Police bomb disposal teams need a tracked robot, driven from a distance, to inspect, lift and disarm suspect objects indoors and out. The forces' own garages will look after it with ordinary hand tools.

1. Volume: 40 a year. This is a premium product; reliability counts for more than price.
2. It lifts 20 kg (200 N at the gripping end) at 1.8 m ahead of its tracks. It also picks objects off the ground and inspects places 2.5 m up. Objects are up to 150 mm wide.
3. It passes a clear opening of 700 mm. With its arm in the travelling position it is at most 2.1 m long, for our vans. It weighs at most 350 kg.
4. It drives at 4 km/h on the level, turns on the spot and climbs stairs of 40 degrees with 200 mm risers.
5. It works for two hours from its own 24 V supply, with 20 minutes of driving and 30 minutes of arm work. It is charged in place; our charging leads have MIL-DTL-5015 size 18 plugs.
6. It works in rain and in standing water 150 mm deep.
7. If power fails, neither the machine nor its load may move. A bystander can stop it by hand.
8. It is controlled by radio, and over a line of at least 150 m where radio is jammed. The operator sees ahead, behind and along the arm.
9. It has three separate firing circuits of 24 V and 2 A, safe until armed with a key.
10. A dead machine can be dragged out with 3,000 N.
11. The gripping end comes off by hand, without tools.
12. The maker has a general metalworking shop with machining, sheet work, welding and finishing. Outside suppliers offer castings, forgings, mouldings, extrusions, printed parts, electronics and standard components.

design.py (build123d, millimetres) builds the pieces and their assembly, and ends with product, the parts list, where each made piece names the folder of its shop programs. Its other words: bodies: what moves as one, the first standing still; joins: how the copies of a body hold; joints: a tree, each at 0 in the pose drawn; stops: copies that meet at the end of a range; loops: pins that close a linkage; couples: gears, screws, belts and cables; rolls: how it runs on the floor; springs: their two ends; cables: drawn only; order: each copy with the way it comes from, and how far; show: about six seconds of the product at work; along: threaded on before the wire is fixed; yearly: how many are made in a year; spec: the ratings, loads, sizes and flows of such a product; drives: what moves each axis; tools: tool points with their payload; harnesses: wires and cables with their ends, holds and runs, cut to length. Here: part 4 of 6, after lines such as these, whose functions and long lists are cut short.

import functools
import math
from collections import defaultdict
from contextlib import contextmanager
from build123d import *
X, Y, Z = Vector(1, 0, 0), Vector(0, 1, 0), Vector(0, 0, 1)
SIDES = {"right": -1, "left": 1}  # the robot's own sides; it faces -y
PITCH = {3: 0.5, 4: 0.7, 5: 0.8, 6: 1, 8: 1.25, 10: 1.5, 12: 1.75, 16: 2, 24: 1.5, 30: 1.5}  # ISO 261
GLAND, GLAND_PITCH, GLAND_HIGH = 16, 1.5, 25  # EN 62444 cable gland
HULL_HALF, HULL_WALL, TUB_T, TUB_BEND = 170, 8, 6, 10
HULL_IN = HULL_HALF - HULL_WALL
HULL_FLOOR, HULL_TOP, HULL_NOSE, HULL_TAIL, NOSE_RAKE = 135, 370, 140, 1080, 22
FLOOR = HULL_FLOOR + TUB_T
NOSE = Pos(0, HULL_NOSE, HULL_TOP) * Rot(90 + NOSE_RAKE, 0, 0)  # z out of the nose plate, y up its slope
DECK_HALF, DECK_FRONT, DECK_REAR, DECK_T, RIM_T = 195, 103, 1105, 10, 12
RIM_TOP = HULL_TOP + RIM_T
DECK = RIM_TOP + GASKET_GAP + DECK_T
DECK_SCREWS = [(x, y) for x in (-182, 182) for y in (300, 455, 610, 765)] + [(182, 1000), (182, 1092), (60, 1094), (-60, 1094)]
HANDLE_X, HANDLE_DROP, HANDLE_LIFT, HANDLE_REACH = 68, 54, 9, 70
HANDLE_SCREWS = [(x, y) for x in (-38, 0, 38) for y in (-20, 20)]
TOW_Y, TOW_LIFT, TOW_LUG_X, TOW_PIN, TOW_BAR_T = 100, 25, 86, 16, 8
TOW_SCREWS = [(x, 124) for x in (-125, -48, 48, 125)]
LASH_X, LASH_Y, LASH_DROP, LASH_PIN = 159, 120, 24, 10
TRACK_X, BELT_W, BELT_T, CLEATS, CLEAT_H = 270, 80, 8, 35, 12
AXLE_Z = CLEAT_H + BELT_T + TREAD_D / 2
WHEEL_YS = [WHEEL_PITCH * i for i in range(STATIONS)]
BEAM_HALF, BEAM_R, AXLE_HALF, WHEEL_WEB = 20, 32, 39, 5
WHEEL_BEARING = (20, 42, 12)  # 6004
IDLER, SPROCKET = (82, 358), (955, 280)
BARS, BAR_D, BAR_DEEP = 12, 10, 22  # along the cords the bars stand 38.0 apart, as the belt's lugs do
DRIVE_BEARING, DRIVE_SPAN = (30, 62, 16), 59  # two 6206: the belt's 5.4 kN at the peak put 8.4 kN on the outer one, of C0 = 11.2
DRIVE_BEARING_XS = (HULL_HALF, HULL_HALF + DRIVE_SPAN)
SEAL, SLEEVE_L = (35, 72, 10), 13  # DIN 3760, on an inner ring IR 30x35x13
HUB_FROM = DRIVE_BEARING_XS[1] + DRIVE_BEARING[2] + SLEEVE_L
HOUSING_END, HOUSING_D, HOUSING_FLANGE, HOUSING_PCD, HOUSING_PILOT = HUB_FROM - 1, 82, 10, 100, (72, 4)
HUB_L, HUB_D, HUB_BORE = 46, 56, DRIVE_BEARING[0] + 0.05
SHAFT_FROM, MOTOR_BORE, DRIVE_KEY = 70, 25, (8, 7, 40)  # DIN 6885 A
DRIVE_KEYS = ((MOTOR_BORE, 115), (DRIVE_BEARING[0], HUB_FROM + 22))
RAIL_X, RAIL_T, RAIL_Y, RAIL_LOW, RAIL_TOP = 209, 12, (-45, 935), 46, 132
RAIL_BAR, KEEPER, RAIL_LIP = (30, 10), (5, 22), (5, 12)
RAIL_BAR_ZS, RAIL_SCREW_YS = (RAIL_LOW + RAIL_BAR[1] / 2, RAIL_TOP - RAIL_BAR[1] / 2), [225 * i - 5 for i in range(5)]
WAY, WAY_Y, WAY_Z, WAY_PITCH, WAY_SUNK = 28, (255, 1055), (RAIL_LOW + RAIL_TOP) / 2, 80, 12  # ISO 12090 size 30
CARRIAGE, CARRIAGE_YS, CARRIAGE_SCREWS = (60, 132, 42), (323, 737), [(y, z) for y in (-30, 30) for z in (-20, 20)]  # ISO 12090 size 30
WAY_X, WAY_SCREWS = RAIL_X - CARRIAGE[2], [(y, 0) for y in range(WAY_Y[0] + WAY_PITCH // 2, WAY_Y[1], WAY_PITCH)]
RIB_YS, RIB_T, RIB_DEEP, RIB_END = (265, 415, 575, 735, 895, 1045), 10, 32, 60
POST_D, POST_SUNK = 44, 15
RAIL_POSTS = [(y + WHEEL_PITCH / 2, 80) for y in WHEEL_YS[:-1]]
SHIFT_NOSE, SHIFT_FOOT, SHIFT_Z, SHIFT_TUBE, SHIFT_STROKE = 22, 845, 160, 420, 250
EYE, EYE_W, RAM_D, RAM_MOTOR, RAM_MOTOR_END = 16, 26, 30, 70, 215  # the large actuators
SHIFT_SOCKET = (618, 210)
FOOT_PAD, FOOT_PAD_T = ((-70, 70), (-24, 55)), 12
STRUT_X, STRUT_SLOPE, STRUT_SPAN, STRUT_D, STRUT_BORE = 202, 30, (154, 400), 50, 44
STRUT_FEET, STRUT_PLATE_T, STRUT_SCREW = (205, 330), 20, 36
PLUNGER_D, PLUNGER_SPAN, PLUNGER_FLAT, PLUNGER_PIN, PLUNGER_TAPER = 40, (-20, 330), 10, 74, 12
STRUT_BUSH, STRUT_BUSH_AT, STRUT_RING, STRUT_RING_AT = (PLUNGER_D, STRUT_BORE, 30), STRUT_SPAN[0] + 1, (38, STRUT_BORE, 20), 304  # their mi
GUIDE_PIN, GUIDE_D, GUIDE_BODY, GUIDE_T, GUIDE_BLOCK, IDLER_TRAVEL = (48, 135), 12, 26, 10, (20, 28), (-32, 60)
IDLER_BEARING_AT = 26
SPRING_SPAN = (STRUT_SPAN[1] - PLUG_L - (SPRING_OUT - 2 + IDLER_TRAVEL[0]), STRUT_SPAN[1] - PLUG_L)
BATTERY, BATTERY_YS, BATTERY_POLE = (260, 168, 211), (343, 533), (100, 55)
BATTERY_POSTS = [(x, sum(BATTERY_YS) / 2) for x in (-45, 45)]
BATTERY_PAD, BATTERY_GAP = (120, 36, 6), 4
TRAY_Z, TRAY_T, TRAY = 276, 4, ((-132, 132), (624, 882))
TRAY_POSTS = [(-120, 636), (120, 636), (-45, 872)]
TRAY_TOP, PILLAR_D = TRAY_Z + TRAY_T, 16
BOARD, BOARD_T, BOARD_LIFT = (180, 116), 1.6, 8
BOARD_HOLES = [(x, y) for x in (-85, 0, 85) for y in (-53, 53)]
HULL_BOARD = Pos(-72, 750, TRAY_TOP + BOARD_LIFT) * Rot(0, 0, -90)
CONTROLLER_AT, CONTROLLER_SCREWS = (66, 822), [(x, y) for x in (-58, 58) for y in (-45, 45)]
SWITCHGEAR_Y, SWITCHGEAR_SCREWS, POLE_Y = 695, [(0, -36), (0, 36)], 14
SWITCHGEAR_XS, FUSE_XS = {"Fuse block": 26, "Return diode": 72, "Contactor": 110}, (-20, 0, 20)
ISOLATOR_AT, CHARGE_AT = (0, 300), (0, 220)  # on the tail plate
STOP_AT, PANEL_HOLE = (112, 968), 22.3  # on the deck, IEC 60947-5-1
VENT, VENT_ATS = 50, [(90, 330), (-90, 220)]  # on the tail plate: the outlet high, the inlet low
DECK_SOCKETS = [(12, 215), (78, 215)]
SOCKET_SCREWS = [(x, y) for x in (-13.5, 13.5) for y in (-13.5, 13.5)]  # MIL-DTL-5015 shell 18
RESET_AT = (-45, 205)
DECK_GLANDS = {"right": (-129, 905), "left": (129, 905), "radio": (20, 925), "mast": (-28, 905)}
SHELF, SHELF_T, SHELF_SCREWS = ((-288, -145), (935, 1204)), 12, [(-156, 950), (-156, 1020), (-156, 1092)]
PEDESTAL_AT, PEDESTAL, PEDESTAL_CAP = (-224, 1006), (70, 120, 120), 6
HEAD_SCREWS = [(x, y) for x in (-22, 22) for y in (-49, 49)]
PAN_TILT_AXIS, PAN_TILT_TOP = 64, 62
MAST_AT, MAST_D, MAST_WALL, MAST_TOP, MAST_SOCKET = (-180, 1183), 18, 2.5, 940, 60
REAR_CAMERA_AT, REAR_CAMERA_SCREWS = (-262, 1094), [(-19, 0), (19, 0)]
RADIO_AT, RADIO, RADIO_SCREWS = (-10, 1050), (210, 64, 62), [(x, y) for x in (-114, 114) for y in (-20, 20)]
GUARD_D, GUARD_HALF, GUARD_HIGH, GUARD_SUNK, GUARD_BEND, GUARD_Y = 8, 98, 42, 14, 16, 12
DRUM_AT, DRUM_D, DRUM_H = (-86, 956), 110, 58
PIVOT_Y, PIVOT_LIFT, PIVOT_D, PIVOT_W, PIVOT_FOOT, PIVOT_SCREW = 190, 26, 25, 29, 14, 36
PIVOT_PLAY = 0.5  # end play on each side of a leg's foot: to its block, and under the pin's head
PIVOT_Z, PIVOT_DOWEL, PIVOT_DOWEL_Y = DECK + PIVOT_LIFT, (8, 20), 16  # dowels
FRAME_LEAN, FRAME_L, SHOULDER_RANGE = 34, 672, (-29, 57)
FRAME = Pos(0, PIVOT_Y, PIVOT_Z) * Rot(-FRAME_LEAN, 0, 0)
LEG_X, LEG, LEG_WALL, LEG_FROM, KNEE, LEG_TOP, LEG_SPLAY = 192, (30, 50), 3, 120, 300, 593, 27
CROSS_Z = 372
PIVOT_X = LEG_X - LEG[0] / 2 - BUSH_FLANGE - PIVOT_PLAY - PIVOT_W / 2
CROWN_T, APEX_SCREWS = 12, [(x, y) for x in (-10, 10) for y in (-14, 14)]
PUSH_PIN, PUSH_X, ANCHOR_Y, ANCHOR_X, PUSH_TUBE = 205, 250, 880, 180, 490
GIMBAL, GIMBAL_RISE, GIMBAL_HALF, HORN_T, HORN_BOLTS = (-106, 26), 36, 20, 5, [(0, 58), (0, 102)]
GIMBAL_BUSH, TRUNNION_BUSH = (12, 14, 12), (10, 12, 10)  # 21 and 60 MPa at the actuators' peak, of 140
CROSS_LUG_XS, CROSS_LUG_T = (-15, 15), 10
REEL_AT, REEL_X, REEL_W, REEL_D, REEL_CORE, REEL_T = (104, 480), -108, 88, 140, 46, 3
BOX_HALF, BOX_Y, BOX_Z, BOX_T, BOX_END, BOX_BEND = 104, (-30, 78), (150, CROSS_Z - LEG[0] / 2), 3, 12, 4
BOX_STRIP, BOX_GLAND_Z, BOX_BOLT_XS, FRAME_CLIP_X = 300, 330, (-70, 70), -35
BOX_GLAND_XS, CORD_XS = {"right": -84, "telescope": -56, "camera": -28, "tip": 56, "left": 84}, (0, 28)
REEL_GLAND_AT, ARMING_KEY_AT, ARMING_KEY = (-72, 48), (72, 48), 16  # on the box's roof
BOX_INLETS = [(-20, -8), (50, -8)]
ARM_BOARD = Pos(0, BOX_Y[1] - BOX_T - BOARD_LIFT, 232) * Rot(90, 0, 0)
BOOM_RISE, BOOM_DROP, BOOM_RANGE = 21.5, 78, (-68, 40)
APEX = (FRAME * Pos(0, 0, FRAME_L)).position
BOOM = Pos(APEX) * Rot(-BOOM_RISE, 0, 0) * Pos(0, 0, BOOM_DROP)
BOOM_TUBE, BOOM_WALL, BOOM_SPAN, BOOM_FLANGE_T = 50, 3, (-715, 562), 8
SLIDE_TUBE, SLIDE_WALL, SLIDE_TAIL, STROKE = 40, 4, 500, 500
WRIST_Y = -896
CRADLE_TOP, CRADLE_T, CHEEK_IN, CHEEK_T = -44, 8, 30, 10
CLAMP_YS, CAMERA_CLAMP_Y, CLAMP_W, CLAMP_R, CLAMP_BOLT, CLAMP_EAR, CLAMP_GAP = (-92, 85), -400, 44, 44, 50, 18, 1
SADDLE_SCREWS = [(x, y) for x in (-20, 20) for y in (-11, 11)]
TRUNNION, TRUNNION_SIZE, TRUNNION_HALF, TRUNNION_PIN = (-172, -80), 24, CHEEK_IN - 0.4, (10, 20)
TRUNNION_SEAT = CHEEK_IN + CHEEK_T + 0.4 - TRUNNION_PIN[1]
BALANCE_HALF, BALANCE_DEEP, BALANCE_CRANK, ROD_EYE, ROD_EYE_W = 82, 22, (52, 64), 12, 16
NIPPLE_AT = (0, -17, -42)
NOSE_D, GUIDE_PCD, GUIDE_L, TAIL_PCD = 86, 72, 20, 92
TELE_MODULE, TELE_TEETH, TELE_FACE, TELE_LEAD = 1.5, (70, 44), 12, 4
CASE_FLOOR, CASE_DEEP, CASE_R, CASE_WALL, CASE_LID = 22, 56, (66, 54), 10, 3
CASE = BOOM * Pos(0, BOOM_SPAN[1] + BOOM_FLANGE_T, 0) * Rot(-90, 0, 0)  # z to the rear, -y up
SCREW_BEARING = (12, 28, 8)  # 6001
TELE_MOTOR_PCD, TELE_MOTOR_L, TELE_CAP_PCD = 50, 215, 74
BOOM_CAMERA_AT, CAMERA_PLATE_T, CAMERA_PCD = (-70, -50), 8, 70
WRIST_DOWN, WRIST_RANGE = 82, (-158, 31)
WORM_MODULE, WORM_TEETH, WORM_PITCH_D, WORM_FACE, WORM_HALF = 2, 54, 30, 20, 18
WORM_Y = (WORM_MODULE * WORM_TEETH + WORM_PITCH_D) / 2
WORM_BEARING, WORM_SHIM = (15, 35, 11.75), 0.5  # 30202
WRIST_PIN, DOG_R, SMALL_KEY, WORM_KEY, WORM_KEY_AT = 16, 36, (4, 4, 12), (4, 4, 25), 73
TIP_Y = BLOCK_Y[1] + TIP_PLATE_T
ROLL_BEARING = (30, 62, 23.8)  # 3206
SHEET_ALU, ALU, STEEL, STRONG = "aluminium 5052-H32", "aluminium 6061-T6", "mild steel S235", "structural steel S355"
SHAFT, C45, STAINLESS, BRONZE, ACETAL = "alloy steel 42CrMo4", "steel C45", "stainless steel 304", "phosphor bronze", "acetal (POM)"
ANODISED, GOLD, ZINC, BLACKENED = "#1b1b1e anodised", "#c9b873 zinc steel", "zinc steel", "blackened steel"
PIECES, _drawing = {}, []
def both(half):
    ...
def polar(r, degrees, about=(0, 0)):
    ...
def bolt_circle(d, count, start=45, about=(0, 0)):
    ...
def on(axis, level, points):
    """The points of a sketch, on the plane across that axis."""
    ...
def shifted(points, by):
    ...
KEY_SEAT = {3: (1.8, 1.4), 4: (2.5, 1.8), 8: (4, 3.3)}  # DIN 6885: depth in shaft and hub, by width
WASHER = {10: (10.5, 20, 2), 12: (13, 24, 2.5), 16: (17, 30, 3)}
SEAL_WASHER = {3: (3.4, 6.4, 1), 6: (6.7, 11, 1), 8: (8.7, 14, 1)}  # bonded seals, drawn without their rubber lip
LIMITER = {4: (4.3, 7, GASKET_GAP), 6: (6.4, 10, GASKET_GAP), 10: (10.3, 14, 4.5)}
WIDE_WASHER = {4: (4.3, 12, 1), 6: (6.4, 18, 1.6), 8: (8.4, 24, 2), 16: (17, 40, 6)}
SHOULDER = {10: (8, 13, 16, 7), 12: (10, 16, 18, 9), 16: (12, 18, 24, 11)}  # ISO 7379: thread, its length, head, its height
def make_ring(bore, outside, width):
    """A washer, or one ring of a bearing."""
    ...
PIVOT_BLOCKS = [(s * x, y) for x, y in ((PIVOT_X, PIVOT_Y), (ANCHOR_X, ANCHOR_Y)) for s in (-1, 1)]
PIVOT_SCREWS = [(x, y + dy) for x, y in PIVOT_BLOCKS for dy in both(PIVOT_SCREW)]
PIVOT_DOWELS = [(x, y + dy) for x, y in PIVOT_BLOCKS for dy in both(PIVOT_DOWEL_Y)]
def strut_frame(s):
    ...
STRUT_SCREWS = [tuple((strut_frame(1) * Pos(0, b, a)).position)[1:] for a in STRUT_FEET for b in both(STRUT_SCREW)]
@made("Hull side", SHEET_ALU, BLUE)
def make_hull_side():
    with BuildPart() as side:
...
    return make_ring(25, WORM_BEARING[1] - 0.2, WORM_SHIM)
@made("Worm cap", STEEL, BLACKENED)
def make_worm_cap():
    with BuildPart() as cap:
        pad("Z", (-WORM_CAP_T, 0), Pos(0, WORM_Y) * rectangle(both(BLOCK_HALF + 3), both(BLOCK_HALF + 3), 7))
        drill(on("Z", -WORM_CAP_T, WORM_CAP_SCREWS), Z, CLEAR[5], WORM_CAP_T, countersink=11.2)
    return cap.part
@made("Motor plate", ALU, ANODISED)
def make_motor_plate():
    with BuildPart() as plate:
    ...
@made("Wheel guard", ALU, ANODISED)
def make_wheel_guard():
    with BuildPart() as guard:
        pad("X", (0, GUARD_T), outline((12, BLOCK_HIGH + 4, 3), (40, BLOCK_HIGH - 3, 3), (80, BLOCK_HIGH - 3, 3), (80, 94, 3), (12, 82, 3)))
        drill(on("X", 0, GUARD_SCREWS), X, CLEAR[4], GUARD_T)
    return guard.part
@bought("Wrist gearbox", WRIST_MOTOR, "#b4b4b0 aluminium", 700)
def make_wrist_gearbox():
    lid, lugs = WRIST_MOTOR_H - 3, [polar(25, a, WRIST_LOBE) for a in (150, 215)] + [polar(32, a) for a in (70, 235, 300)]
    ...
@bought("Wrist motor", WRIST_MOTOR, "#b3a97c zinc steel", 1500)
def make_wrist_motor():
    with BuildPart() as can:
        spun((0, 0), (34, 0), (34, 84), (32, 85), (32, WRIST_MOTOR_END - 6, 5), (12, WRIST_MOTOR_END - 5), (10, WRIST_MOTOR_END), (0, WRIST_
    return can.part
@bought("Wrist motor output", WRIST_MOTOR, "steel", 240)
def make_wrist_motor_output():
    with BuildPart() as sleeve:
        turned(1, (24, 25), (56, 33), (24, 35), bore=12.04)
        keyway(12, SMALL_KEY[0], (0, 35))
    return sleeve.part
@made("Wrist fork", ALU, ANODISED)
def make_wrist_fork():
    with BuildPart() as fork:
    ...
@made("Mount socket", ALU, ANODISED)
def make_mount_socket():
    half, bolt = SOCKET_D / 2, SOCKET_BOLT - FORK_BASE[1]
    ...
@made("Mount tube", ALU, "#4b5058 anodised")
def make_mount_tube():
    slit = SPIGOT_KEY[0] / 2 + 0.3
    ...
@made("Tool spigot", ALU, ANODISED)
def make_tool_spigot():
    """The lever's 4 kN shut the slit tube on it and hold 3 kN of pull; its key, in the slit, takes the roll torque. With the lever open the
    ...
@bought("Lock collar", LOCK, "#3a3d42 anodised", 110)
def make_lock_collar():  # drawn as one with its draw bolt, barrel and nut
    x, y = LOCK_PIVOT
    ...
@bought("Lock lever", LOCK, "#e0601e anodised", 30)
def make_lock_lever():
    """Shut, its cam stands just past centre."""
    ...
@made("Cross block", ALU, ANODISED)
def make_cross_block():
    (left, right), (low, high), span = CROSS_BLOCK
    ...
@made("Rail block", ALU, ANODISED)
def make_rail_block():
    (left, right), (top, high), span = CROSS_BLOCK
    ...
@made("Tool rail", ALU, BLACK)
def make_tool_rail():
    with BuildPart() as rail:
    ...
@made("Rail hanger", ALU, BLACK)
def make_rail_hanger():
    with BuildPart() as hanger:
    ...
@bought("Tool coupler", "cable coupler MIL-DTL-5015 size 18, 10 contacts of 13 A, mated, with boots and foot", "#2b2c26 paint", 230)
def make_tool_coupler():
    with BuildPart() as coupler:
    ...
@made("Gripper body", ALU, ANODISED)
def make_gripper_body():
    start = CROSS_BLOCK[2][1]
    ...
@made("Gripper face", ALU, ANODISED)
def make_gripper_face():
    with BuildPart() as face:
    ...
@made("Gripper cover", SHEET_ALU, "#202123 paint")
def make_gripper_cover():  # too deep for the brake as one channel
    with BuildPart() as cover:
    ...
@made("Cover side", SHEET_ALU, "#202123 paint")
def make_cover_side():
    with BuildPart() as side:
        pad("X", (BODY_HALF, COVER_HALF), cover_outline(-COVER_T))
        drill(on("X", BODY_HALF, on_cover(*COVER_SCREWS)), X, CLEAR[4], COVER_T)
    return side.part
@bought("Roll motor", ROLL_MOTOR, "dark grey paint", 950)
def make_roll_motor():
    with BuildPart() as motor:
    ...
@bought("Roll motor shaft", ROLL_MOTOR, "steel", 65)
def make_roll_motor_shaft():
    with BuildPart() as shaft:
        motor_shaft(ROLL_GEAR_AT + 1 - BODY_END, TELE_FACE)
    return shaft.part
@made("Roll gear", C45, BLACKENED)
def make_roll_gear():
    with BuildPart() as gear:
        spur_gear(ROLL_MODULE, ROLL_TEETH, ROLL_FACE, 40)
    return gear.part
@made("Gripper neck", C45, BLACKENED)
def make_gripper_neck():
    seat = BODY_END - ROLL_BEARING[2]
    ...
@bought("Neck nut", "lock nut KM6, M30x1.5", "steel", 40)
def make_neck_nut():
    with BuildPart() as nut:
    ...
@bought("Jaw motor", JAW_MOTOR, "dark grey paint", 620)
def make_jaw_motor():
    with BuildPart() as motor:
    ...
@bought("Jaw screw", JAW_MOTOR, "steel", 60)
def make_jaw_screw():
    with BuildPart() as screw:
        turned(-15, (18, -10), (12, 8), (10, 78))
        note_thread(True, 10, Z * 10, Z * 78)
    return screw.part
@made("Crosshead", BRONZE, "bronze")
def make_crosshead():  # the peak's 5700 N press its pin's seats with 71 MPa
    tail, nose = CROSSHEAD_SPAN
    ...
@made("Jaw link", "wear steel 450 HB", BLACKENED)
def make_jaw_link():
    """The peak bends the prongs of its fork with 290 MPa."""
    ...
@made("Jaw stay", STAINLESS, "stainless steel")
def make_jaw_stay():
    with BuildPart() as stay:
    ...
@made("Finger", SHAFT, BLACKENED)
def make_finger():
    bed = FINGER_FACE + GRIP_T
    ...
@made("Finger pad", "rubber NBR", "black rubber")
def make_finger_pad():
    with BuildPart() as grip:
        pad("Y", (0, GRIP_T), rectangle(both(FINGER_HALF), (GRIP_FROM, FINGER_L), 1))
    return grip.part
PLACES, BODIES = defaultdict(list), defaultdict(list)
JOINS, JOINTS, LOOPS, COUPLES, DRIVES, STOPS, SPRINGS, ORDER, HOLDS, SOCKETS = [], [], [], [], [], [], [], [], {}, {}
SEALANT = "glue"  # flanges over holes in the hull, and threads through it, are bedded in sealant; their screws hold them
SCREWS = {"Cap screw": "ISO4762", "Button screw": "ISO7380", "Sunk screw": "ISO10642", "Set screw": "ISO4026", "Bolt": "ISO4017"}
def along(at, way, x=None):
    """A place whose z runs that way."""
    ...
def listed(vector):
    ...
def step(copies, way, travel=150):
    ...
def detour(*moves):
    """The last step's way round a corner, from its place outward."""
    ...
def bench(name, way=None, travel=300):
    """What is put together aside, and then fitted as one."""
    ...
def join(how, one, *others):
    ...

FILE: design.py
class Link:
    """What moves as one, and the frame in which its pieces are placed."""

    def __init__(self, name, frame=Location()):
        self.name, self.frame = name, frame

    def at(self, place):
        return Link(self.name, self.frame * place)

    def point(self, *at):
        return (self.frame * Pos(Vector(*at))).position

    def way(self, way):
        return self.point(way) - self.point(0, 0, 0)

    def place(self, name, place=Location()):
        PLACES[name].append(self.frame * place)
        BODIES[self.name].append(f"{name}-{len(PLACES[name])}")
        return BODIES[self.name][-1]

    def put(self, name, place=Location(), way=Z, travel=150, **joins):
        copy = self.place(name, place)
        step([copy], self.way(way), travel)
        for how, others in joins.items():
            join(how, copy, *([others] if isinstance(others, str) else others))
        return copy

    def each(self, name, points, way, travel=40):
        copies = [self.place(name, along(at, way)) for at in points]
        step(copies, self.way(way), travel)
        return copies

    def standard(self, name, what, points, way, travel=40, finish="stainless steel", **more):
        PIECES[name] = {"bought": what, "finish": finish, **more}
        return self.each(name, points, way, travel)

    def screws(self, kind, size, length, points, way, travel=None):
        return self.standard(f"{kind} M{size}x{length}", f"{SCREWS[kind]} M{size}x{length}", points, way, travel or length + 3)

    def screws_round(self, kind, size, length, points, way):
        """Screws round a tube or neck go in one at a time."""
        for at in points:
            self.screws(kind, size, length, [at], way)

    def sealed_screws(self, size, length, points, way):
        self.standard(f"Seal washer M{size}", f"bonded seal washer for M{size}, with NBR lip", points, way, 10, material=STAINLESS)
        self.screws("Button screw", size, length, [at + way * SEAL_WASHER[size][2] for at in points], way)

    def limiters(self, size, points, way):
        """Rings in a gasket's holes, through which the screws clamp."""
        self.standard(f"Limiter M{size}", "spacer ring {}x{}x{}".format(*LIMITER[size]), points, way, 10, material=STAINLESS)

    def nuts(self, size, points, way, washer=False):
        if washer:
            self.standard(f"Washer M{size}", f"ISO7089 M{size}", points, way, 26)
        return self.standard(f"Lock nut M{size}", f"ISO7040 M{size}", [Vector(at) + way * (washer and WASHER[size][2]) for at in points], way, 2 * size, GOLD if size == 12 else ZINC)

    def end_screw(self, size, length, at, way):
        """A screw and a wide washer on the end of a shaft."""
        self.standard(f"Wide washer M{size}", f"washer ISO 7093 for M{size}", [at], way, 15, material=STAINLESS)
        self.screws("Button screw", size, length, [Vector(at) + way * WIDE_WASHER[size][2]], way)

    def end_plate(self, at, way):
        self.each("End plate", [at], way, 15)
        self.screws("Bolt", 10, 25, [Vector(at) + way * END_PLATE_T], way)

    def shoulder_screw(self, d, length, at, way, nut=False):
        size, thread_l = SHOULDER[d][:2]
        thread = {"male": True, "d": size, "pitch": PITCH[size], "from": [0, 0, -length], "to": [0, 0, -length - thread_l]}
        screw = self.standard(f"Shoulder screw {d}x{length}", f"shoulder screw ISO 7379 {d}x{length}", [at], way, length + thread_l + 3, BLACKENED if d == WRIST_PIN else ZINC, material=SHAFT, threads=[thread])
        if nut:
            self.nuts(size, [Vector(at) - way * length], -way)
        return screw[0]

    def plain_bush(self, size, mouth, way, seat):
        """A PTFE-lined bush, pressed in flush with the mouth of its seat."""
        name = "{}x{}x{}".format(*size)
        join("press", seat, *self.standard(f"Plain bush {name}", f"PTFE-lined wrapped bush ISO 3547 {name}", [Vector(mouth) - way * size[2]], way, size[2] + 5, "bronze", material=BRONZE))

    def socket(self, place, wall, plug):
        """A flange receptacle in a wall, with what is screwed onto it."""
        seat = self.at(place)
        join(SEALANT, wall, socket := seat.put("Deck socket", travel=40))
        seat.sealed_screws(3, 10, on("Z", 3, SOCKET_SCREWS), Z)
        return socket, seat.put(plug, travel=40)

    def dowel(self, d, length, middle, *held, way=X):
        pin = self.standard(f"Dowel {d}x{length}", f"hardened dowel pin ISO 8734 {d}x{length}", [Vector(middle) - way * length / 2], way, 70, "steel", material="bearing steel 100Cr6")[0]
        join("press", pin, *held)
        return pin

    def key(self, d, key, z, shaft):
        name = "Key {}x{}x{}".format(*key)
        PIECES[name] = {"bought": "parallel key DIN 6885 A {}x{}x{}".format(*key), "finish": "steel", "material": C45}
        self.put(name, Pos(d / 2 - KEY_SEAT[key[0]][0], 0, z), X, 12, press=shaft)

    def bearing(self, number, inner, place, way, housing=None, shaft=None, travel=80):
        """Its outer ring sits in this link, its inner ring on the other."""
        list_bearing(number)
        rings = self.place(f"Bearing {number} outer", place), Link(inner.name, self.frame).place(f"Bearing {number} inner", place)
        step(list(rings), self.way(way), travel)
        for ring, seat in zip(rings, (housing, shaft)):
            join("press", ring, *[seat] * bool(seat))
        return rings

    def clip(self, name, place, screw=True, kind="Cable clip", at=CLIP_AT):
        seat = self.at(place)
        HOLDS[name] = {"by": seat.put(kind, travel=20), "at": listed(seat.point(at[0], 0, at[1])), "along": listed(seat.way(Y))}
        if screw:
            seat.screws("Button screw", 5, 8, [Z * CLIP_T], Z)

    def glands(self, names, points, way, travel=40):
        for name, at, copy in zip(names, points, self.each("Cable gland", points, way, travel)):
            HOLDS[name] = {"by": copy, "at": listed(self.point(Vector(at) + way * (GLAND_HIGH / 2 - 4))), "along": listed(self.way(way))}

    def cord_sockets(self, points, way):
        for name in ("Cord socket", "Cord plug"):
            self.each(name, points, way)

    def joint(self, name, kind, place, axis, span=None, **more):
        """A new link on this one, named like its joint."""
        link = Link(name, self.frame * place)
        JOINTS.append({"name": name, "type": kind, "on": self.name, "moves": name, "at": listed(link.point(0, 0, 0)), "axis": listed(link.way(axis)), **({"range": list(span)} if span else {}), **more})
        return link

    def loop(self, other, at, axis, **more):
        LOOPS.append({"between": [self.name, other.name], "at": listed(self.point(at)), "axis": listed(self.way(axis)), **more})


BEARINGS = {"6004": ("deep groove ball bearing 6004-2RS", WHEEL_BEARING), "6206": ("deep groove ball bearing 6206-2RS", DRIVE_BEARING),
            "6001": ("deep groove ball bearing 6001-2RS", SCREW_BEARING), "30202": ("tapered roller bearing 30202", WORM_BEARING), "3206": ("double-row angular contact ball bearing 3206-2RS", ROLL_BEARING)}


def list_bearing(number):
    for ring in ("inner", "outer"):
        PIECES[f"Bearing {number} {ring}"] = {"bought": BEARINGS[number][0], "finish": "steel", "material": "bearing steel 100Cr6"}


def make_bearing_ring(number, ring):
    bore, outside, width = BEARINGS[number][1]
    parting = round(bore + 0.32 * (outside - bore), 1)
    return make_ring(bore, parting, width) if ring == "inner" else make_ring(parting + 0.1, outside, width)


def drive(joint, by, rated, peak, speed, **more):
    DRIVES.append({"joint": joint, "by": list(by), "rated": rated, "peak": peak, "speed": speed, "brake": True, **more})  # on wrist, jaws and cameras the brake is a self-locking worm or screw


HULL = Link("hull")


def way_place(s):
    return Pos(s * WAY_X, (s < 0) * sum(WAY_Y), WAY_Z) * Rot(0, 0, 90 - 90 * s)


def build_hull():
    """Aluminium is TIG welded and steel MIG welded, each before its paint."""
    tub = HULL.put("Hull tub")
    HULL.put("Battery frame", Pos(0, 0, FLOOR), Z, 300, weld=tub)
    sides = [HULL.put("Hull side", Pos(s * (HULL_HALF + HULL_IN) / 2 - HULL_WALL / 2, 0, 0), X * s, weld=tub) for s in (-1, 1)]
    rim = HULL.put("Hull rim", Pos(0, 0, HULL_TOP), weld=[tub, *sides])
    keels = [HULL.put("Keel", way_place(s), -Z, weld=[tub, side]) for s, side in zip((-1, 1), sides)]
    for y in RIB_YS:
        HULL.put("Hull rib", Pos(0, y, HULL_FLOOR), -Z, weld=[tub, *keels])
    for s, side in zip((-1, 1), sides):
        HULL.put("Foot pad", Pos(s * (HULL_HALF + FOOT_PAD_T / 2), SHIFT_FOOT, SHIFT_Z), X * s, weld=side)
    forks = [HULL.put("Lashing fork", Pos(x, LASH_Y, HULL_TOP), -Y, weld=rim) for x in both(LASH_X)]
    for fork, x in zip(forks, both(LASH_X)):
        HULL.dowel(LASH_PIN, 40, (x, LASH_Y, HULL_TOP - LASH_DROP), fork)
    HULL.each("Thread insert", on("Z", RIM_TOP, PIVOT_SCREWS), Z)
    for (side, s), wall in zip(SIDES.items(), sides):
        nose = HULL.at(NOSE * Pos(s * HANDLE_X, -HANDLE_DROP))
        bail = nose.joint(f"{side} handle", "hinge", Pos(0, 0, HANDLE_LIFT), -X, (0, 90))
        handle = [nose.place("Handle plate"), bail.place("Handle bail")]
        JOINTS[-1]["holds_by"] = handle  # its own spring lays the bail flat
        step(handle, -Y)
        join(SEALANT, tub, handle[0], *nose.screws("Button screw", 5, 8, on("Z", 2, HANDLE_SCREWS), Z))
        SOCKETS[side] = HULL.socket(along((s * HULL_HALF, *SHIFT_SOCKET), X * s, -Y), wall, "Elbow plug")
    join(SEALANT, tub, *HULL.each("Vent", on("Y", HULL_TAIL, VENT_ATS), Y))
    HULL.each("Vent nut", on("Y", HULL_TAIL - TUB_T, VENT_ATS), -Y)
    join(SEALANT, HULL.put("Isolator", along((ISOLATOR_AT[0], HULL_TAIL, ISOLATOR_AT[1]), Y, -X), -Y, 60), tub)
    HULL.each("Panel nut", on("Y", HULL_TAIL, [ISOLATOR_AT]), Y)
    SOCKETS["charge"] = HULL.socket(along((CHARGE_AT[0], HULL_TAIL, CHARGE_AT[1]), Y, X), tub, "Socket cap")
    return dict(zip(SIDES, sides))


def build_track_drive(side, s):
    """The shaft runs in its own housing and slides into the gearmotor's hollow output."""
    axis = along((0, *SPROCKET), X * s, Y)
    wall = HULL.at(axis)
    spin = Link(HULL.joint(f"{side} track", "hinge", Pos(s * TRACK_X, *SPROCKET), X).name, axis * Rot(0, 0, s * (SPROCKET_WRAP + 180 / BARS)))
    motor = HULL.place("Traction motor", Pos(s * TRACTION_X, *SPROCKET)), spin.place("Traction output", Pos(0, 0, TRACTION_X))
    ORDER.append({"put": list(motor), "path": [[-s * 26, 0, 0], [0, 0, 320]]})
    with bench(f"{side} drive shaft", X * s):
        housing = wall.put("Bearing housing")
        first = wall.bearing("6206", spin, Pos(0, 0, DRIVE_BEARING_XS[0]), -Z, housing)
        shaft = spin.put("Drive shaft", way=-Z, travel=180, press=first[1])
        spin.put("Shaft spacer", Pos(0, 0, DRIVE_BEARING_XS[0]))
        wall.bearing("6206", spin, Pos(0, 0, DRIVE_BEARING_XS[1]), Z, housing, shaft, 100)
        spin.put("Seal sleeve", Pos(0, 0, HUB_FROM), press=shaft)
        wall.put("Shaft seal", Pos(0, 0, HOUSING_END - SEAL[2]), press=housing)
        for d, x in DRIVE_KEYS:
            spin.key(d, DRIVE_KEY, x, shaft)
    wall.screws("Cap screw", 8, 30, on("Z", HULL_HALF + HOUSING_FLANGE, bolt_circle(HOUSING_PCD, 4)), Z)
    join(SEALANT, housing, WALLS[side])
    sprocket = spin.put("Sprocket", Pos(0, 0, TRACK_X))
    spin.end_plate(Z * (HUB_FROM + HUB_L), Z)
    drive(spin.name, motor, 36, 115, 1055)
    return sprocket


def build_bogie(side, s):
    """Six pairs of wheels on a beam, whose channel holds two carriages; they run on a profile rail under the hull."""
    out, wheels, keel = X * s, [], HULL.at(way_place(s))
    keel.put("Guide rail", way=X)
    keel.screws("Cap screw", 8, 35, on("X", WAY - WAY_SUNK, WAY_SCREWS), X)
    bogie = HULL.joint(f"{side} shift", "slide", Location(), Y, (0, SHIFT_STROKE))
    with bench(f"{side} bogie", -Y, 1100):
        beam = bogie.put("Wheel beam", Pos(s * TRACK_X, (s < 0) * WHEEL_YS[-1], AXLE_Z) * Rot(0, 0, 90 - 90 * s))
        for number, y in enumerate(WHEEL_YS, 1):
            spin = bogie.joint(f"{side} wheels {number}", "hinge", Pos(s * TRACK_X, y, AXLE_Z), X)
            ends = [Link(bogie.name, spin.frame * along((0, 0, 0), way)) for way in (X, -X)]
            first = ends[0].bearing("6004", spin, Pos(0, 0, BEAM_HALF - WHEEL_BEARING[2]), Z)
            axle = spin.put("Wheel axle", along((0, 0, 0), X), X, press=first[1])
            second = ends[1].bearing("6004", spin, Pos(0, 0, BEAM_HALF - WHEEL_BEARING[2]), Z, shaft=axle)
            join("glue", beam, first[0], second[0])  # retaining compound
            for way in (X, -X):
                wheels.append(spin.put("Road wheel", along((0, 0, 0), way), way))
                spin.screws("Button screw", 8, 20, [way * (AXLE_HALF + WHEEL_WEB)], way)
        bogie.each("Rail post", on("X", s * (TRACK_X - BEAM_HALF), RAIL_POSTS), -out)
        with bench(f"{side} rail", -out):
            bogie.put("Rail web", Pos(s * (RAIL_X + RAIL_T / 2), 0, 0))
            for y in CARRIAGE_YS:
                bogie.put("Guide carriage", Pos(s * WAY_X, y, WAY_Z) * Rot(0, 0, 90 - 90 * s), -out)
            bogie.screws("Sunk screw", 8, 20, on("X", s * (RAIL_X + RAIL_T), WEB_SCREWS), out)
            for z, strip, middle in zip(RAIL_BAR_ZS, ("Rail keeper", "Rail lip"), (KEEPER_AT, LIP_AT)):
                bogie.put("Rail bar", Pos(s * (RAIL_X - RAIL_BAR[0] / 2), 0, z), -out)
                bogie.put(strip, Pos(s * (RAIL_X - RAIL_BAR[0] - KEEPER[0] / 2), 0, z + middle), -out)
                bogie.screws("Button screw", 5, 45, [(s * (RAIL_X - RAIL_BAR[0] - KEEPER[0]), y, z) for y in RAIL_SCREW_YS], -out)
            bogie.each("Nose stud", [(s * (RAIL_X + RAIL_T), SHIFT_NOSE, SHIFT_Z)], out)
            bogie.nuts(16, [(s * RAIL_X, SHIFT_NOSE, SHIFT_Z)], -out)
        bogie.screws("Cap screw", 12, 65, on("X", s * (TRACK_X + BEAM_HALF - POST_SUNK), RAIL_POSTS), out)
    return bogie, wheels


def build_idler(side, s):
    """A gas spring in the strut pushes the idler against the belt; the slotted guide, on two pins of the plunger, keeps it square."""
    out, strut = X * s, HULL.at(strut_frame(s))
    facing = Rot(0, 0, 90 - 90 * s)
    idler = strut.joint(f"{side} idler", "slide", Location(), Z, IDLER_TRAVEL)
    with bench(f"{side} strut", out):
        tube = strut.put("Strut tube")
        for z in STRUT_FEET:
            join(SEALANT, strut.put("Strut foot", Pos(0, 0, z) * facing, -out, weld=tube), WALLS[side])
        strut.put("Strut lug", way=Y, weld=tube)
        strut.put("Strut plug", Pos(0, 0, STRUT_SPAN[1]), weld=tube)
        spring = strut.put("Gas spring", way=-Z, travel=320)
        with bench(f"{side} plunger", strut.way(-Z)):
            plunger = idler.put("Plunger", facing)
            idler.put("Plunger ring", Pos(0, 0, STRUT_RING_AT), travel=40, snap=plunger)
        strut.plain_bush(STRUT_BUSH, Z * STRUT_BUSH_AT, -Z, tube)
        detour(strut.way(-Z) * 220)
        strut.put("Strut wiper", Pos(0, 0, STRUT_SPAN[0]), -Z, 200, press=tube)
        pins = {strut: GUIDE_PIN, idler: (0, PLUNGER_PIN)}
        for link, at in pins.items():
            link.each("Guide pin", [(s * PLUNGER_FLAT, *at)], out)
        stop = strut.put("Guide block", Pos(s * (TRACK_X - STRUT_X), 0, 0), out)
    HULL.screws("Cap screw", 8, 25, on("X", s * HULL_IN, STRUT_SCREWS), -out, 70)
    hub, wheels = idler.at(Pos(s * (TRACK_X - STRUT_X), 0, 0)), []
    axle = hub.put("Idler axle", along((0, 0, 0), out), out)
    for name, way in (("inner", -out), ("outer", out)):
        if name == "outer":
            hub.put("Idler spacer", along((0, 0, 0), -out), out)
            guide = hub.put("Idler guide", way=out)
            hub.put("Idler spacer", along((0, 0, 0), out), out)
        spin = hub.joint(f"{side} {name} idler wheel", "hinge", along((0, 0, 0), way), Z)
        with bench(spin.name, out):
            wheels.append(spin.put("Idler wheel"))
            spin.bearing("6004", hub, Pos(0, 0, IDLER_BEARING_AT), Z, wheels[-1], axle)
    hub.end_screw(8, 20, out * (IDLER_BEARING_AT + WHEEL_BEARING[2]), out)
    for link, at in pins.items():
        link.end_screw(6, 12, (s * (TRACK_X - STRUT_X + GUIDE_T / 2 + 0.3), *at), out)
    ends = [[link.name, listed(strut.point(Z * z))] for link, z in zip((idler, HULL), SPRING_SPAN)]
    SPRINGS.append({"copy": spring, "from": ends[0], "to": ends[1]})  # the belt holds the idler against it
    STOPS.extend({"joint": idler.name, "at": end, "between": [guide, stop]} for end in IDLER_TRAVEL)
    return wheels


def build_running_gear(side, s):
    out = X * s
    join(SEALANT, f"Foot pad-{1 + (s > 0)}", *HULL.each("Foot stud", [(s * (HULL_HALF + FOOT_PAD_T), SHIFT_FOOT, SHIFT_Z)], out, 50))
    HULL.nuts(16, [(s * HULL_IN, SHIFT_FOOT, SHIFT_Z)], -out, washer=True)
    sprocket = build_track_drive(side, s)
    bogie, wheels = build_bogie(side, s)
    idlers = build_idler(side, s)
    ram = [link.place(name, along((s * TRACK_X, y, SHIFT_Z), -Y, X)) for link, name, y in ((HULL, "Shift actuator", SHIFT_FOOT), (bogie, "Shift rod", SHIFT_NOSE))]
    step(ram, out)
    for link, y, end_play in ((HULL, SHIFT_FOOT, 0), (bogie, SHIFT_NOSE, 0.3)):
        link.nuts(12, [(s * (TRACK_X + EYE_W / 2 + end_play), y, SHIFT_Z)], out, washer=True)
    drive(bogie.name, ram, 6000, 8000, 15)
    belt, cords = [HULL.place(name, Pos(s * TRACK_X, 0, 0)) for name in ("Track belt", "Belt cords")]
    join("overmould", belt, cords)
    ORDER.extend({"put": [copy], "in_place": "wound"} for copy in (cords, belt))  # one endless moulding, lifted over the flanges while a strap holds the idler back
    for wheel in wheels[::2] + idlers:
        COUPLES.append({"follows": next(name for name in BODIES if wheel in BODIES[name]), "drive": f"{side} track", "between": [wheel, sprocket], "belt": belt})


def fit_board(link):
    link.each("Board pillar", on("Z", -BOARD_LIFT, BOARD_HOLES), Z, 10)
    link.put("Drive board", travel=120)
    link.screws("Cap screw", 3, 6, on("Z", BOARD_T, BOARD_HOLES), Z)


def build_inside():
    for name, points, z, length in (("Battery post", BATTERY_POSTS, FLOOR + TUB_T, 25), ("Tray post", TRAY_POSTS, FLOOR, 20)):
        HULL.each(name, on("Z", z, points), Z, 260)
        HULL.sealed_screws(8, length, on("Z", HULL_FLOOR, points), -Z)
    for y, turn in zip(BATTERY_YS, (0, 180)):
        HULL.put("Battery", Pos(0, y, FLOOR) * Rot(0, 0, turn), Z, 260)
    over = HULL.at(Pos(0, BATTERY_POSTS[0][1], FLOOR + BATTERY[2] + BATTERY_GAP))
    with bench("battery clamp", Z):
        clamp = over.put("Battery clamp")
        for y in both(30):
            over.put("Battery pad", Pos(0, y, 0), -Z, glue=clamp)
    over.screws("Button screw", 8, 20, [(x, 0, TRAY_T) for x, y in BATTERY_POSTS], Z)
    posts = HULL.at(Pos(0, BATTERY_POSTS[0][1], FLOOR + BATTERY[2] + POLE_H))
    posts.put("Battery link", Pos(-BATTERY_POLE[0], 0))
    posts.put("Post fuse", Pos(BATTERY_POLE[0], LINK_HALF))
    posts.nuts(8, [(sx * BATTERY_POLE[0], sy * LINK_HALF, BUS_T) for sx, sy in ((-1, -1), (-1, 1), (1, 1))], Z)
    with bench("tray", Z):
        HULL.put("Tray", Pos(0, 0, TRAY_Z))
        HULL.put("Traction controller", Pos(*CONTROLLER_AT, TRAY_TOP))
        for name, x in SWITCHGEAR_XS.items():
            HULL.put(name, Pos(x, SWITCHGEAR_Y, TRAY_TOP))
        HULL.screws("Button screw", 4, 8, on("Z", TRAY_TOP + FOOT_T, TRAY_SCREWS), Z)
        for name in ("Live bus bar", "Motor bus bar"):
            HULL.put(name, Pos(0, 0, TRAY_TOP + POLE_TOP))
        for x, y, size in LIVE_STUDS[:1] + RAIL_STUDS:
            HULL.nuts(size, [(x, y, TRAY_TOP + POLE_TOP + BUS_T)], Z)
        fit_board(HULL.at(HULL_BOARD))
    HULL.screws("Button screw", 8, 20, on("Z", TRAY_TOP, TRAY_POSTS), Z)

    # The nuts over the leads' ring terminals; their washers aren't drawn
    posts.nuts(8, [(BATTERY_POLE[0], -LINK_HALF, RINGS_H), *on("Z", POST_FUSE_H + POLE_H + RINGS_H, shifted(POST_FUSES.values(), (BATTERY_POLE[0], LINK_HALF)))], Z)
    for x, y, size in RING_STUDS:
        HULL.nuts(size, [(x, y, TRAY_TOP + POLE_TOP + RINGS_H)], Z)


def build_deck():
    deck = HULL.at(Pos(0, 0, DECK))
    HULL.put("Deck spacer", Pos(0, 0, RIM_TOP))
    HULL.put("Deck gasket", Pos(0, 0, RIM_TOP))
    with bench("deck", Z):
        plate = deck.put("Deck")
        for at in PIVOT_DOWELS:
            deck.dowel(*PIVOT_DOWEL, (*at, PIVOT_DOWEL[1] / 2 - DECK_T), plate, way=Z)
        join(SEALANT, plate, deck.put("Stop button", Pos(*STOP_AT)))
        deck.each("Panel nut", on("Z", -DECK_T, [STOP_AT]), -Z)
    with bench("tow bar", Z):
        bar = deck.put("Tow bar")
        for x in both(TOW_LUG_X):
            deck.put("Tow lug", Pos(x, TOW_Y, TOW_LIFT), weld=bar)
        tow = deck.joint("tow pin", "hinge", along((TOW_LUG_X + 10, TOW_Y, TOW_LIFT), -X, Vector(0, *polar(1, -60))), Z, slack=True)
        tow.put("Tow pin", way=-Z, travel=230)
    ORDER.append({"put": [tow.place("Safety ring", Pos(0, TOW_RING_R - 1, TOW_RING_AT))], "in_place": "threaded"})
    join("linked", "Safety ring-1", "Tow pin-1")
    deck.screws("Button screw", 8, 25, on("Z", 0, DECK_SCREWS), Z)
    deck.screws("Cap screw", 8, 30, on("Z", TOW_BAR_T, TOW_SCREWS), Z)
    for name, at in zip(("power", "bus"), DECK_SOCKETS):
        SOCKETS[name] = deck.socket(Pos(*at), plate, "Deck plug")
    deck.each("Reset switch", on("Z", 0, [RESET_AT]), Z)
    deck.glands([f"{name} deck gland" for name in DECK_GLANDS], on("Z", 0, DECK_GLANDS.values()), Z)
    step([HULL.place("Pivot block", Pos(*at, PIVOT_Z)) for at in PIVOT_BLOCKS], Z)
    deck.standard("Washer M10", "ISO7089 M10", on("Z", PIVOT_FOOT, PIVOT_SCREWS), Z)
    deck.screws("Cap screw", 10, 40, on("Z", PIVOT_FOOT + WASHER[10][2], PIVOT_SCREWS), Z)
    HULL.put("Anchor shaft", along((0, ANCHOR_Y, PIVOT_Z), X), X, 520)
    HULL.screws("Set screw", 8, 12, [(x, ANCHOR_Y, PIVOT_Z + PIVOT_D / 2 + 11.98) for x in both(ANCHOR_X)], Z)


def build_rear_deck():
    deck = HULL.at(Pos(0, 0, DECK))
    shelf = deck.at(Pos(0, 0, SHELF_T))
    with bench("shelf", Z):
        plate = deck.put("Shelf")
        pedestal = shelf.put("Pedestal", Pos(*PEDESTAL_AT), weld=plate)
        shelf.put("Pedestal cap", Pos(*PEDESTAL_AT, PEDESTAL[2]), weld=pedestal)
        shelf.put("Mast socket", Pos(*MAST_AT), weld=plate)
    shelf.screws("Cap screw", 8, 35, on("Z", 0, SHELF_SCREWS), Z)
    base = shelf.at(Pos(*PEDESTAL_AT, PEDESTAL[2] + PEDESTAL_CAP))
    pan = base.joint("camera pan", "hinge", Location(), Z, (-170, 170))
    tilt = pan.joint("camera tilt", "hinge", Pos(0, 0, PAN_TILT_AXIS), X, (-45, 45))
    head = [base.place("Pan base"), pan.place("Pan body"), tilt.place("Tilt yoke")]
    step(head, Z)
    base.screws("Button screw", 5, 10, on("Z", FOOT_T, HEAD_SCREWS), Z)
    front = shelf.at(Pos(*PEDESTAL_AT) * Pos(0, -PEDESTAL[1] / 2 - PEDESTAL_COVER))
    with bench("pedestal cover", -Y, 25):
        cover = front.put("Pedestal cover")
        SOCKETS["mast"] = front.socket(along(*on("Y", 0, [PEDESTAL_SOCKET]), -Y, X), cover, "Elbow plug")
    join(SEALANT, cover, pedestal)
    front.screws("Button screw", 4, 8, on("Y", 0, PEDESTAL_SCREWS), -Y)
    camera = tilt.at(Pos(0, 0, PAN_TILT_TOP))
    camera.put("Mast camera")
    camera.screws("Button screw", 3, 6, bezel_screws(*MAST_LENS), -Y)
    camera.screws("Cap screw", 5, 60, on("Z", MAST_CAMERA[2] - 12, SHOE_SCREWS), Z)
    lamp = camera.at(Pos(*LAMP_AT, MAST_CAMERA[2]))
    lamp.put("Lamp lens", along((0, -18, 26), -Y), -Y, glue=lamp.put("Lamp"))
    lamp.screws("Cap screw", 4, 60, on("Z", LAMP_H, LAMP_SCREWS), Z)
    drive(pan.name, head[:2], 5, 8, 20)
    drive(tilt.name, head[1:], 5, 8, 20)
    rear = shelf.at(Pos(*REAR_CAMERA_AT) * Rot(0, 0, 180))
    rear.put("Rear camera")
    rear.screws("Button screw", 3, 6, bezel_screws(*REAR_LENS), -Y)
    shelf.screws("Cap screw", 4, 12, on("Z", FOOT_T, shifted(REAR_CAMERA_SCREWS, REAR_CAMERA_AT)), Z)
    with bench("mast", Z, 80):
        top = HULL.at(Pos(*MAST_AT, MAST_TOP))
        top.put("Mast cap", glue=shelf.put("Mast", Pos(*MAST_AT)))
        top.put("Aerial", Pos(0, 0, 16))
        top.screws("Cap screw", 4, 25, on("Z", 0, AERIAL_SCREWS), -Z)
    shelf.screws("Set screw", 6, 8, [(MAST_AT[0], MAST_AT[1] + MAST_D / 2 + 8, MAST_SOCKET - 18)], Y)
    radio = deck.put("Radio", Pos(*RADIO_AT))
    join(SEALANT, "Deck-1", *deck.screws("Button screw", 6, 12, on("Z", FOOT_T, shifted(RADIO_SCREWS, RADIO_AT)), Z))
    deck.put("Radio guard", Pos(RADIO_AT[0], RADIO_AT[1] + GUARD_Y, RADIO[2]), glue=radio)  # gap-filling epoxy, struck off flush
    deck.put("Fibre drum", Pos(*DRUM_AT))
    join(SEALANT, "Deck-1", *deck.screws("Button screw", 8, 20, on("Z", 10, [DRUM_AT]), Z))


def weld_frame(frame):
    member = frame.put("Cross member", along((0, 0, CROSS_Z), X, Z))
    uppers, feet = [], []
    for s in (-1, 1):
        leg = frame.at(Pos(s * LEG_X, 0, 0) * Rot(0, 0, 90 - 90 * s))
        uppers.append(leg.put("Upper leg", Pos(0, 0, KNEE) * Rot(0, -LEG_SPLAY, 0), X, weld=member))
        feet.append(leg.put("Leg foot", way=-Z, weld=leg.put("Lower leg", way=-Z, weld=uppers[-1])))
    frame.put("Clip pad", Pos(FRAME_CLIP_X, 0, CROSS_Z + LEG[0] / 2), travel=60, weld=member)
    frame.put("Crown plate", Pos(0, 0, LEG_TOP), weld=uppers)
    frame.put("Crown gusset", Pos(0, -LEG[1] / 2, 0), -Y, weld=uppers)
    frame.put("Reel bracket", Pos(REEL_X, *REEL_AT), Y, weld=uppers[0])
    for x in CROSS_LUG_XS:
        frame.put("Cross lug", Pos(x, -LEG[1] / 2, CROSS_Z), -Y, weld=member)
    return feet

def build_control_box(frame):
    with bench("control box", frame.way(-Z), 60):
        shell = frame.put("Box shell")
        frame.put("Box floor", Pos(0, 0, BOX_Z[0]), -Z, weld=shell)
        roof = frame.put("Box roof", Pos(0, 0, BOX_Z[1] - BOX_END), weld=shell)
        frame.put("Gland plate", Pos(0, BOX_Y[0], 0), -Y, weld=[shell, roof])
        fit_board(frame.at(ARM_BOARD))
        frame.glands([f"{name} box gland" for name in BOX_GLAND_XS], [(x, BOX_Y[0], BOX_GLAND_Z) for x in BOX_GLAND_XS.values()], -Y)
        frame.glands(["power inlet", "signal inlet"], on("Z", BOX_Z[0], BOX_INLETS), -Z)
        frame.glands(["reel gland"], on("Z", BOX_Z[1], [REEL_GLAND_AT]), Z)
        frame.each("Arming key", on("Z", BOX_Z[1], [ARMING_KEY_AT]), Z)
        frame.cord_sockets([(x, BOX_Y[0], BOX_GLAND_Z) for x in CORD_XS], -Y)
    frame.screws("Cap screw", 8, 16, [(x, 0, BOX_Z[1] + LEG_WALL) for x in BOX_BOLT_XS], Z, 48)
    frame.clip("frame clip", Pos(FRAME_CLIP_X, 0, CROSS_Z + LEG[0] / 2 + CLIP_PAD_T) * Rot(0, 0, 180), kind="Hose clip", at=HOSE_CLIP_AT)


def build_reel(frame):
    spindle = frame.at(along((REEL_X, *REEL_AT), -X, -Z))
    drag = spindle.put("Reel drag")
    reel = spindle.joint("reel", "hinge", Pos(0, 0, 3), Z)
    with bench("reel", -X):
        core = reel.put("Reel core")
        reel.put("Firing cable", Pos(0, 0, REEL_T), tie=core)
        for z, way in ((REEL_T, -Z), (REEL_W - REEL_T, Z)):
            reel.each("Reel flange", [Z * z], way, 60)
        reel.screws("Sunk screw", 4, 12, on("Z", 0, REEL_SCREWS), -Z)
        slip_ring = [reel.place("Slip ring rotor"), Link(frame.name, reel.frame).place("Slip ring stator")]
        step(slip_ring, -X)
        reel.screws("Cap screw", 4, 16, on("Z", REEL_W + REEL_T, REEL_SCREWS), Z)
    JOINTS[-1]["holds_by"] = [drag, core]
    join("glue", slip_ring[1], spindle.shoulder_screw(12, REEL_HUB + 3, Z * (REEL_HUB + 3), Z))  # retaining compound


def build_frame():
    frame = HULL.joint("shoulder", "hinge", FRAME, X, SHOULDER_RANGE, after={"boom": 25})  # it folds right back only with the boom's tail raised
    inner, outer = LEG_X - LEG[0] / 2, LEG_X + LEG[0] / 2
    with bench("A-frame", Z):
        for s, foot in zip((-1, 1), weld_frame(frame)):
            out = X * s
            frame.put("Pivot bush", along(out * inner, out), -out, 40, press=foot)
            frame.each("Push stud", [(s * outer, 0, PUSH_PIN)], out, 70)
            frame.standard("Wide washer M16", "heavy washer DIN 7349 for M16", [(s * inner, 0, PUSH_PIN)], -out, 32, ZINC, material=STEEL)
            frame.nuts(16, [(s * (inner - WIDE_WASHER[16][2]), 0, PUSH_PIN)], -out)
            for x, way in ((inner - HORN_T / 2, -out), (outer + HORN_T / 2, out)):
                frame.put("Gimbal horn", Pos(s * x, 0, 0), way, 30)
            frame.screws("Bolt", 10, 55, on("X", s * (outer + HORN_T), HORN_BOLTS), out)
            frame.nuts(10, on("X", s * (inner - HORN_T), HORN_BOLTS), -out)
        apex = frame.put("Apex block", Pos(0, 0, FRAME_L))
        frame.screws("Cap screw", 10, 30, on("Z", LEG_TOP, APEX_SCREWS), -Z)
        for out in (X, -X):
            frame.put("Pivot bush", along(out * APEX_LUG + Z * FRAME_L, -out), out, 40, press=apex)
        build_control_box(frame)
        build_reel(frame)
    for side, s in SIDES.items():
        out, pivot = X * s, HULL.at(Pos(0, PIVOT_Y, PIVOT_Z))
        pivot.each("Pivot pin", [out * (outer + PIVOT_PLAY)], out, 75)
        pivot.end_plate(out * (PIVOT_X - PIVOT_W / 2), -out)
        pivot.screws("Set screw", 8, 12, [(s * PIVOT_X, 0, PIVOT_D / 2 + 11.98)], Z)
        case = HULL.joint(f"{side} shoulder actuator", "hinge", along((s * PUSH_X, ANCHOR_Y, PIVOT_Z), PUSH_WAY, X), X)
        rod = case.joint(f"{side} shoulder rod", "slide", Pos(0, 0, PUSH_WAY.length), Z, (-95, 205))
        rod.loop(frame, (0, 0, 0), X)
        ram = [case.place("Shoulder actuator"), rod.place("Shoulder rod")]
        step(ram, out)
        HULL.nuts(12, [(s * (PUSH_X + EYE_W / 2 + 0.3), ANCHOR_Y, PIVOT_Z)], out, washer=True)
        frame.nuts(12, [(s * (PUSH_X + EYE_W / 2 + 0.3), 0, PUSH_PIN)], out, washer=True)
    drive(frame.name, ram, 1480, 1980, 4.4)  # two actuators of 6 kN and 15 mm/s on a lever of 124 to 200; one of them is named
    return frame


def build_telescope(boom):
    """The motor turns the lead screw through a spur pair; its nut drives the square inner tube."""
    tubes, case = boom.at(Rot(-90, 0, 0) * Rot(0, 0, 45)), Link(boom.name, CASE)
    tip = boom.joint("telescope", "slide", Pos(0, WRIST_Y, 0), -Y, (0, STROKE))
    slide, screw = Link(tip.name, tubes.frame), case.joint("lead screw", "hinge", Location(), Z)
    tube = tubes.put("Boom tube")
    tubes.put("Nose flange", Pos(0, 0, BOOM_SPAN[0]), -Z, weld=tube)
    case.put("Tail flange", weld=tube)
    with bench("slide", boom.way(-Y), 1450):
        tip.put("Tip plate", Pos(0, TIP_Y, 0), -Y, weld=slide.put("Slide tube"))
        build_worm_drive(tip)
        tubes.put("Boom guide", Pos(0, 0, BOOM_SPAN[0] - BOOM_FLANGE_T), Z, 1300)
        with bench("lead screw", boom.way(Y), 650):
            carrier = slide.put("Nut carrier", Pos(0, 0, SLIDE_TAIL))
            slide.put("Slide shoe", Pos(0, 0, SLIDE_TAIL), -Z)
            pair = [screw.place("Lead screw", Rot(0, 0, -90)), slide.place("Lead nut", Pos(0, 0, SLIDE_TAIL + CARRIER_SPAN[1]))]
            step(pair, boom.way(Y), 620)
            stop = screw.put("Screw stop", Pos(0, 0, SCREW_TIP), -Z)
            screw.screws("Cap screw", 8, 20, [Z * (SCREW_TIP - SCREW_STOP_T)], -Z)
        for way in (X, Y, -X, -Y):
            slide.screws("Sunk screw", 5, 10, [way * SLIDE_TUBE / 2 + Z * (SLIDE_TAIL - CARRIER_SCREW)], way)
    tubes.screws_round("Cap screw", 5, 35, on("Z", BOOM_SPAN[0], bolt_circle(GUIDE_PCD, 4, 0)), Z)
    for at in on("Z", BOOM_SPAN[0] - BOOM_FLANGE_T - GUIDE_L, bolt_circle(GUIDE_PCD, 4, 0)):
        tubes.nuts(5, [at], -Z)
    with bench("gear case", case.way(Z)):
        housing = case.put("Gear case")
        case.bearing("6001", screw, Location(), -Z, housing, pair[0])
        screw.put("Screw spacer")
        case.bearing("6001", screw, Pos(0, 0, CASE_FLOOR - SCREW_BEARING[2]), Z, housing, pair[0])
    case.screws_round("Bolt", 8, 20, on("Z", -BOOM_FLANGE_T, bolt_circle(TAIL_PCD, 4)), -Z)
    screw.at(Rot(0, 0, -90)).key(SCREW_BEARING[0], SMALL_KEY, TELE_KEY_AT, pair[0])
    gear = screw.put("Screw gear", Pos(0, 0, TELE_GEAR_AT) * Rot(0, 0, -90))
    screw.nuts(10, [Z * (TELE_GEAR_AT + TELE_FACE)], Z)
    rotor = case.joint("telescope motor", "hinge", Pos(*TELE_MOTOR_AT) * Rot(0, 0, 90 + 180 / TELE_TEETH[1]), Z)
    motor = [case.place("Telescope motor", Pos(*TELE_MOTOR_AT)), rotor.place("Telescope motor shaft")]
    step(motor, case.way(-Z), 60)
    case.screws("Cap screw", 5, 30, on("Z", CASE_FLOOR, bolt_circle(TELE_MOTOR_PCD, 4, about=TELE_MOTOR_AT)), Z)
    case.screws("Button screw", 3, 6, on("Z", -TELE_MOTOR_L, bolt_circle(TELE_CAP_PCD, 6, 0, TELE_MOTOR_AT)), -Z)
    pinion = rotor.put("Pinion", Pos(0, 0, TELE_GEAR_AT))
    rotor.end_screw(4, 8, Z * (TELE_GEAR_AT + TELE_FACE), Z)
    case.put("Gear case lid", Pos(0, 0, CASE_DEEP))
    case.screws("Cap screw", 4, 12, on("Z", CASE_DEEP + CASE_LID, CASE_SCREWS), Z)
    COUPLES.append({"follows": screw.name, "drive": tip.name, "ratio": 360 / TELE_LEAD, "between": pair, "unit": True})
    COUPLES.append({"follows": rotor.name, "drive": screw.name, "ratio": -TELE_TEETH[0] / TELE_TEETH[1], "between": [pinion, gear]})
    STOPS.append({"joint": tip.name, "at": STROKE, "between": [carrier, stop]})
    drive(tip.name, motor, 1000, 2000, 29)
    return tip


def clamp_boom(seat, lever_turn):
    """A cap on a saddle, with a screw on one side and a lever on the other."""
    seat.put("Clamp cap")
    seat.screws("Cap screw", 8, 35, [(CLAMP_BOLT, 0, CLAMP_FACE)], Z)
    seat.put("Clamp lever", Pos(-CLAMP_BOLT, 0, CLAMP_FACE) * Rot(0, 0, lever_turn), Z, 45)


def build_boom(frame):
    boom = Link(Link(frame.name).joint("boom", "hinge", Pos(APEX), X, BOOM_RANGE, after={"shoulder": 12}).name, BOOM)  # the tail then clears the deck
    with bench("cradle", boom.way(Z)):
        plate = boom.put("Cradle plate", Pos(0, 0, CRADLE_UNDER))
        cheeks = [boom.put("Cradle cheek", Pos(x, 0, 0), -Z, weld=plate) for x in both(CHEEK_IN + CHEEK_T / 2)]
        for s, cheek in zip((-1, 1), cheeks):
            boom.plain_bush(TRUNNION_BUSH, (s * (CHEEK_IN + CHEEK_T), *TRUNNION), X * s, cheek)
        for y in CLAMP_YS:
            boom.put("Clamp saddle", Pos(0, y, 0))
            boom.screws("Cap screw", 8, 22, on("Z", CRADLE_UNDER, shifted(SADDLE_SCREWS, (0, y))), -Z)
    boom.each("Apex pin", [(-CHEEK_IN - CHEEK_T, 0, -BOOM_DROP)], -X, 90)
    boom.end_plate((CHEEK_IN + CHEEK_T, 0, -BOOM_DROP), X)

    # Both elevation actuators, their gimbals and the balance beam lie in one plane
    foot, top = frame.point(0, *GIMBAL), boom.point(0, *TRUNNION)
    span = top - foot
    lean, rods = Rot(-math.degrees(math.atan2(span.Y, span.Z)), 0, 0), []
    trunnion = Link("trunnion", Pos(top) * lean)
    trunnion.put("Trunnion", way=-Y)
    for s in (-1, 1):
        trunnion.loop(boom, X * s * (CHEEK_IN + CHEEK_T / 2), X)
        trunnion.shoulder_screw(*TRUNNION_PIN, X * s * (TRUNNION_SEAT + TRUNNION_PIN[1]), X * s)
    trunnion.put("Balance beam", way=-Y)
    trunnion.each("Grease nipple", [NIPPLE_AT], -Z, 15)
    trunnion.standard("Washer M12", "ISO7089 M12", [Y * -BALANCE_DEEP], -Y)
    trunnion.screws("Bolt", 12, 55, [Y * (-BALANCE_DEEP - WASHER[12][2])], -Y)
    trunnion.nuts(12, [Y * TRUNNION_SIZE / 2], Y)
    detour(trunnion.way(Y) * 20, trunnion.way(Z) * 150)
    for side, s in SIDES.items():
        horns = Link(frame.name, Pos(foot + X * s * LEG_X) * lean)
        gimbal = horns.joint(f"{side} gimbal", "hinge", Location(), X)
        way = Vector(s * (BALANCE_HALF - LEG_X), 0, span.length - GIMBAL_RISE)
        case = gimbal.joint(f"{side} elevation actuator", "hinge", along(Z * GIMBAL_RISE, way, Y.cross(way) * -s), Y)
        rods.append(case.joint(f"{side} elevation rod", "slide", Pos(0, 0, way.length), Z, (-110, 190)))
        with bench(case.name, horns.way(-Y), 150):
            ram = [case.place("Elevation actuator"), rods[-1].place("Elevation rod")]
            step(ram, Z)
            rods[-1].put("Rod eye")
            block = gimbal.put("Gimbal block", way=-Z)
            for out in (X, -X):
                gimbal.plain_bush(GIMBAL_BUSH, out * (LEG[0] / 2 - 0.5), out, block)
            gimbal.shoulder_screw(10, 2 * GIMBAL_HALF, (0, -GIMBAL_HALF, GIMBAL_RISE), -Y, nut=True)
        horns.shoulder_screw(12, LEG[0] + 2 * HORN_T, X * s * (LEG[0] / 2 + HORN_T), X * s, nut=True)
        trunnion.shoulder_screw(ROD_EYE, ROD_EYE_W // 2 + BALANCE_DEEP, (s * BALANCE_HALF, -ROD_EYE_W / 2, 0), -Y, nut=True)
    Link(rods[0].name, trunnion.frame).joint(trunnion.name, "hinge", Pos(-BALANCE_HALF, 0, 0), Y)
    rods[1].loop(trunnion, (0, 0, 0), Y)
    drive(boom.name, ram, 850, 1140, 6)  # two actuators of 4.5 kN and 15 mm/s on a lever of 99 to 170; one of them is named
    with bench("telescope", boom.way(Z)):
        tip = build_telescope(boom)
    for y in CLAMP_YS:
        clamp_boom(boom.at(Pos(0, y, 0)), 108)
    boom.clip("nose clip", along((math.hypot(*NOSE_EAR), BOOM_SPAN[0], 0), Y, X))
    seat = boom.at(Pos(0, CAMERA_CLAMP_Y, 0))
    deck = seat.at(Pos(0, 0, CAMERA_PLATE_T - CRADLE_TOP))
    pan = deck.joint("boom camera pan", "hinge", Pos(*BOOM_CAMERA_AT), Z, (-90, 90))
    with bench("boom camera", boom.way(Z)):
        seat.put("Clamp saddle", Rot(180, 0, 0))
        seat.put("Camera plate", Pos(0, 0, -CRADLE_TOP))
        deck.screws("Sunk screw", 8, 20, on("Z", 0, SADDLE_SCREWS), Z)
        deck.clip("boom clip", Location())
        camera = [deck.place("Camera turntable", Pos(*BOOM_CAMERA_AT)), pan.place("Boom camera")]
        step(camera, boom.way(Z))
        pan.screws("Button screw", 3, 6, bezel_screws(*BOOM_LENS), -Y)
        deck.screws("Cap screw", 5, 16, on("Z", -CAMERA_PLATE_T, shifted(CAMERA_SCREWS, BOOM_CAMERA_AT)), -Z)
    clamp_boom(seat.at(Rot(180, 0, 0)), 72)
    join("clamp", "Boom tube-1", *[f"Clamp cap-{n}" for n in (1, 2, 3)])
    drive(pan.name, camera, 3, 5, 20)
    return boom, tip


WORM_PLACE = Pos(0, WORM_Y, 0) * Rot(0, 0, -90 - WORM_TEETH * (180 + WRIST_DOWN))
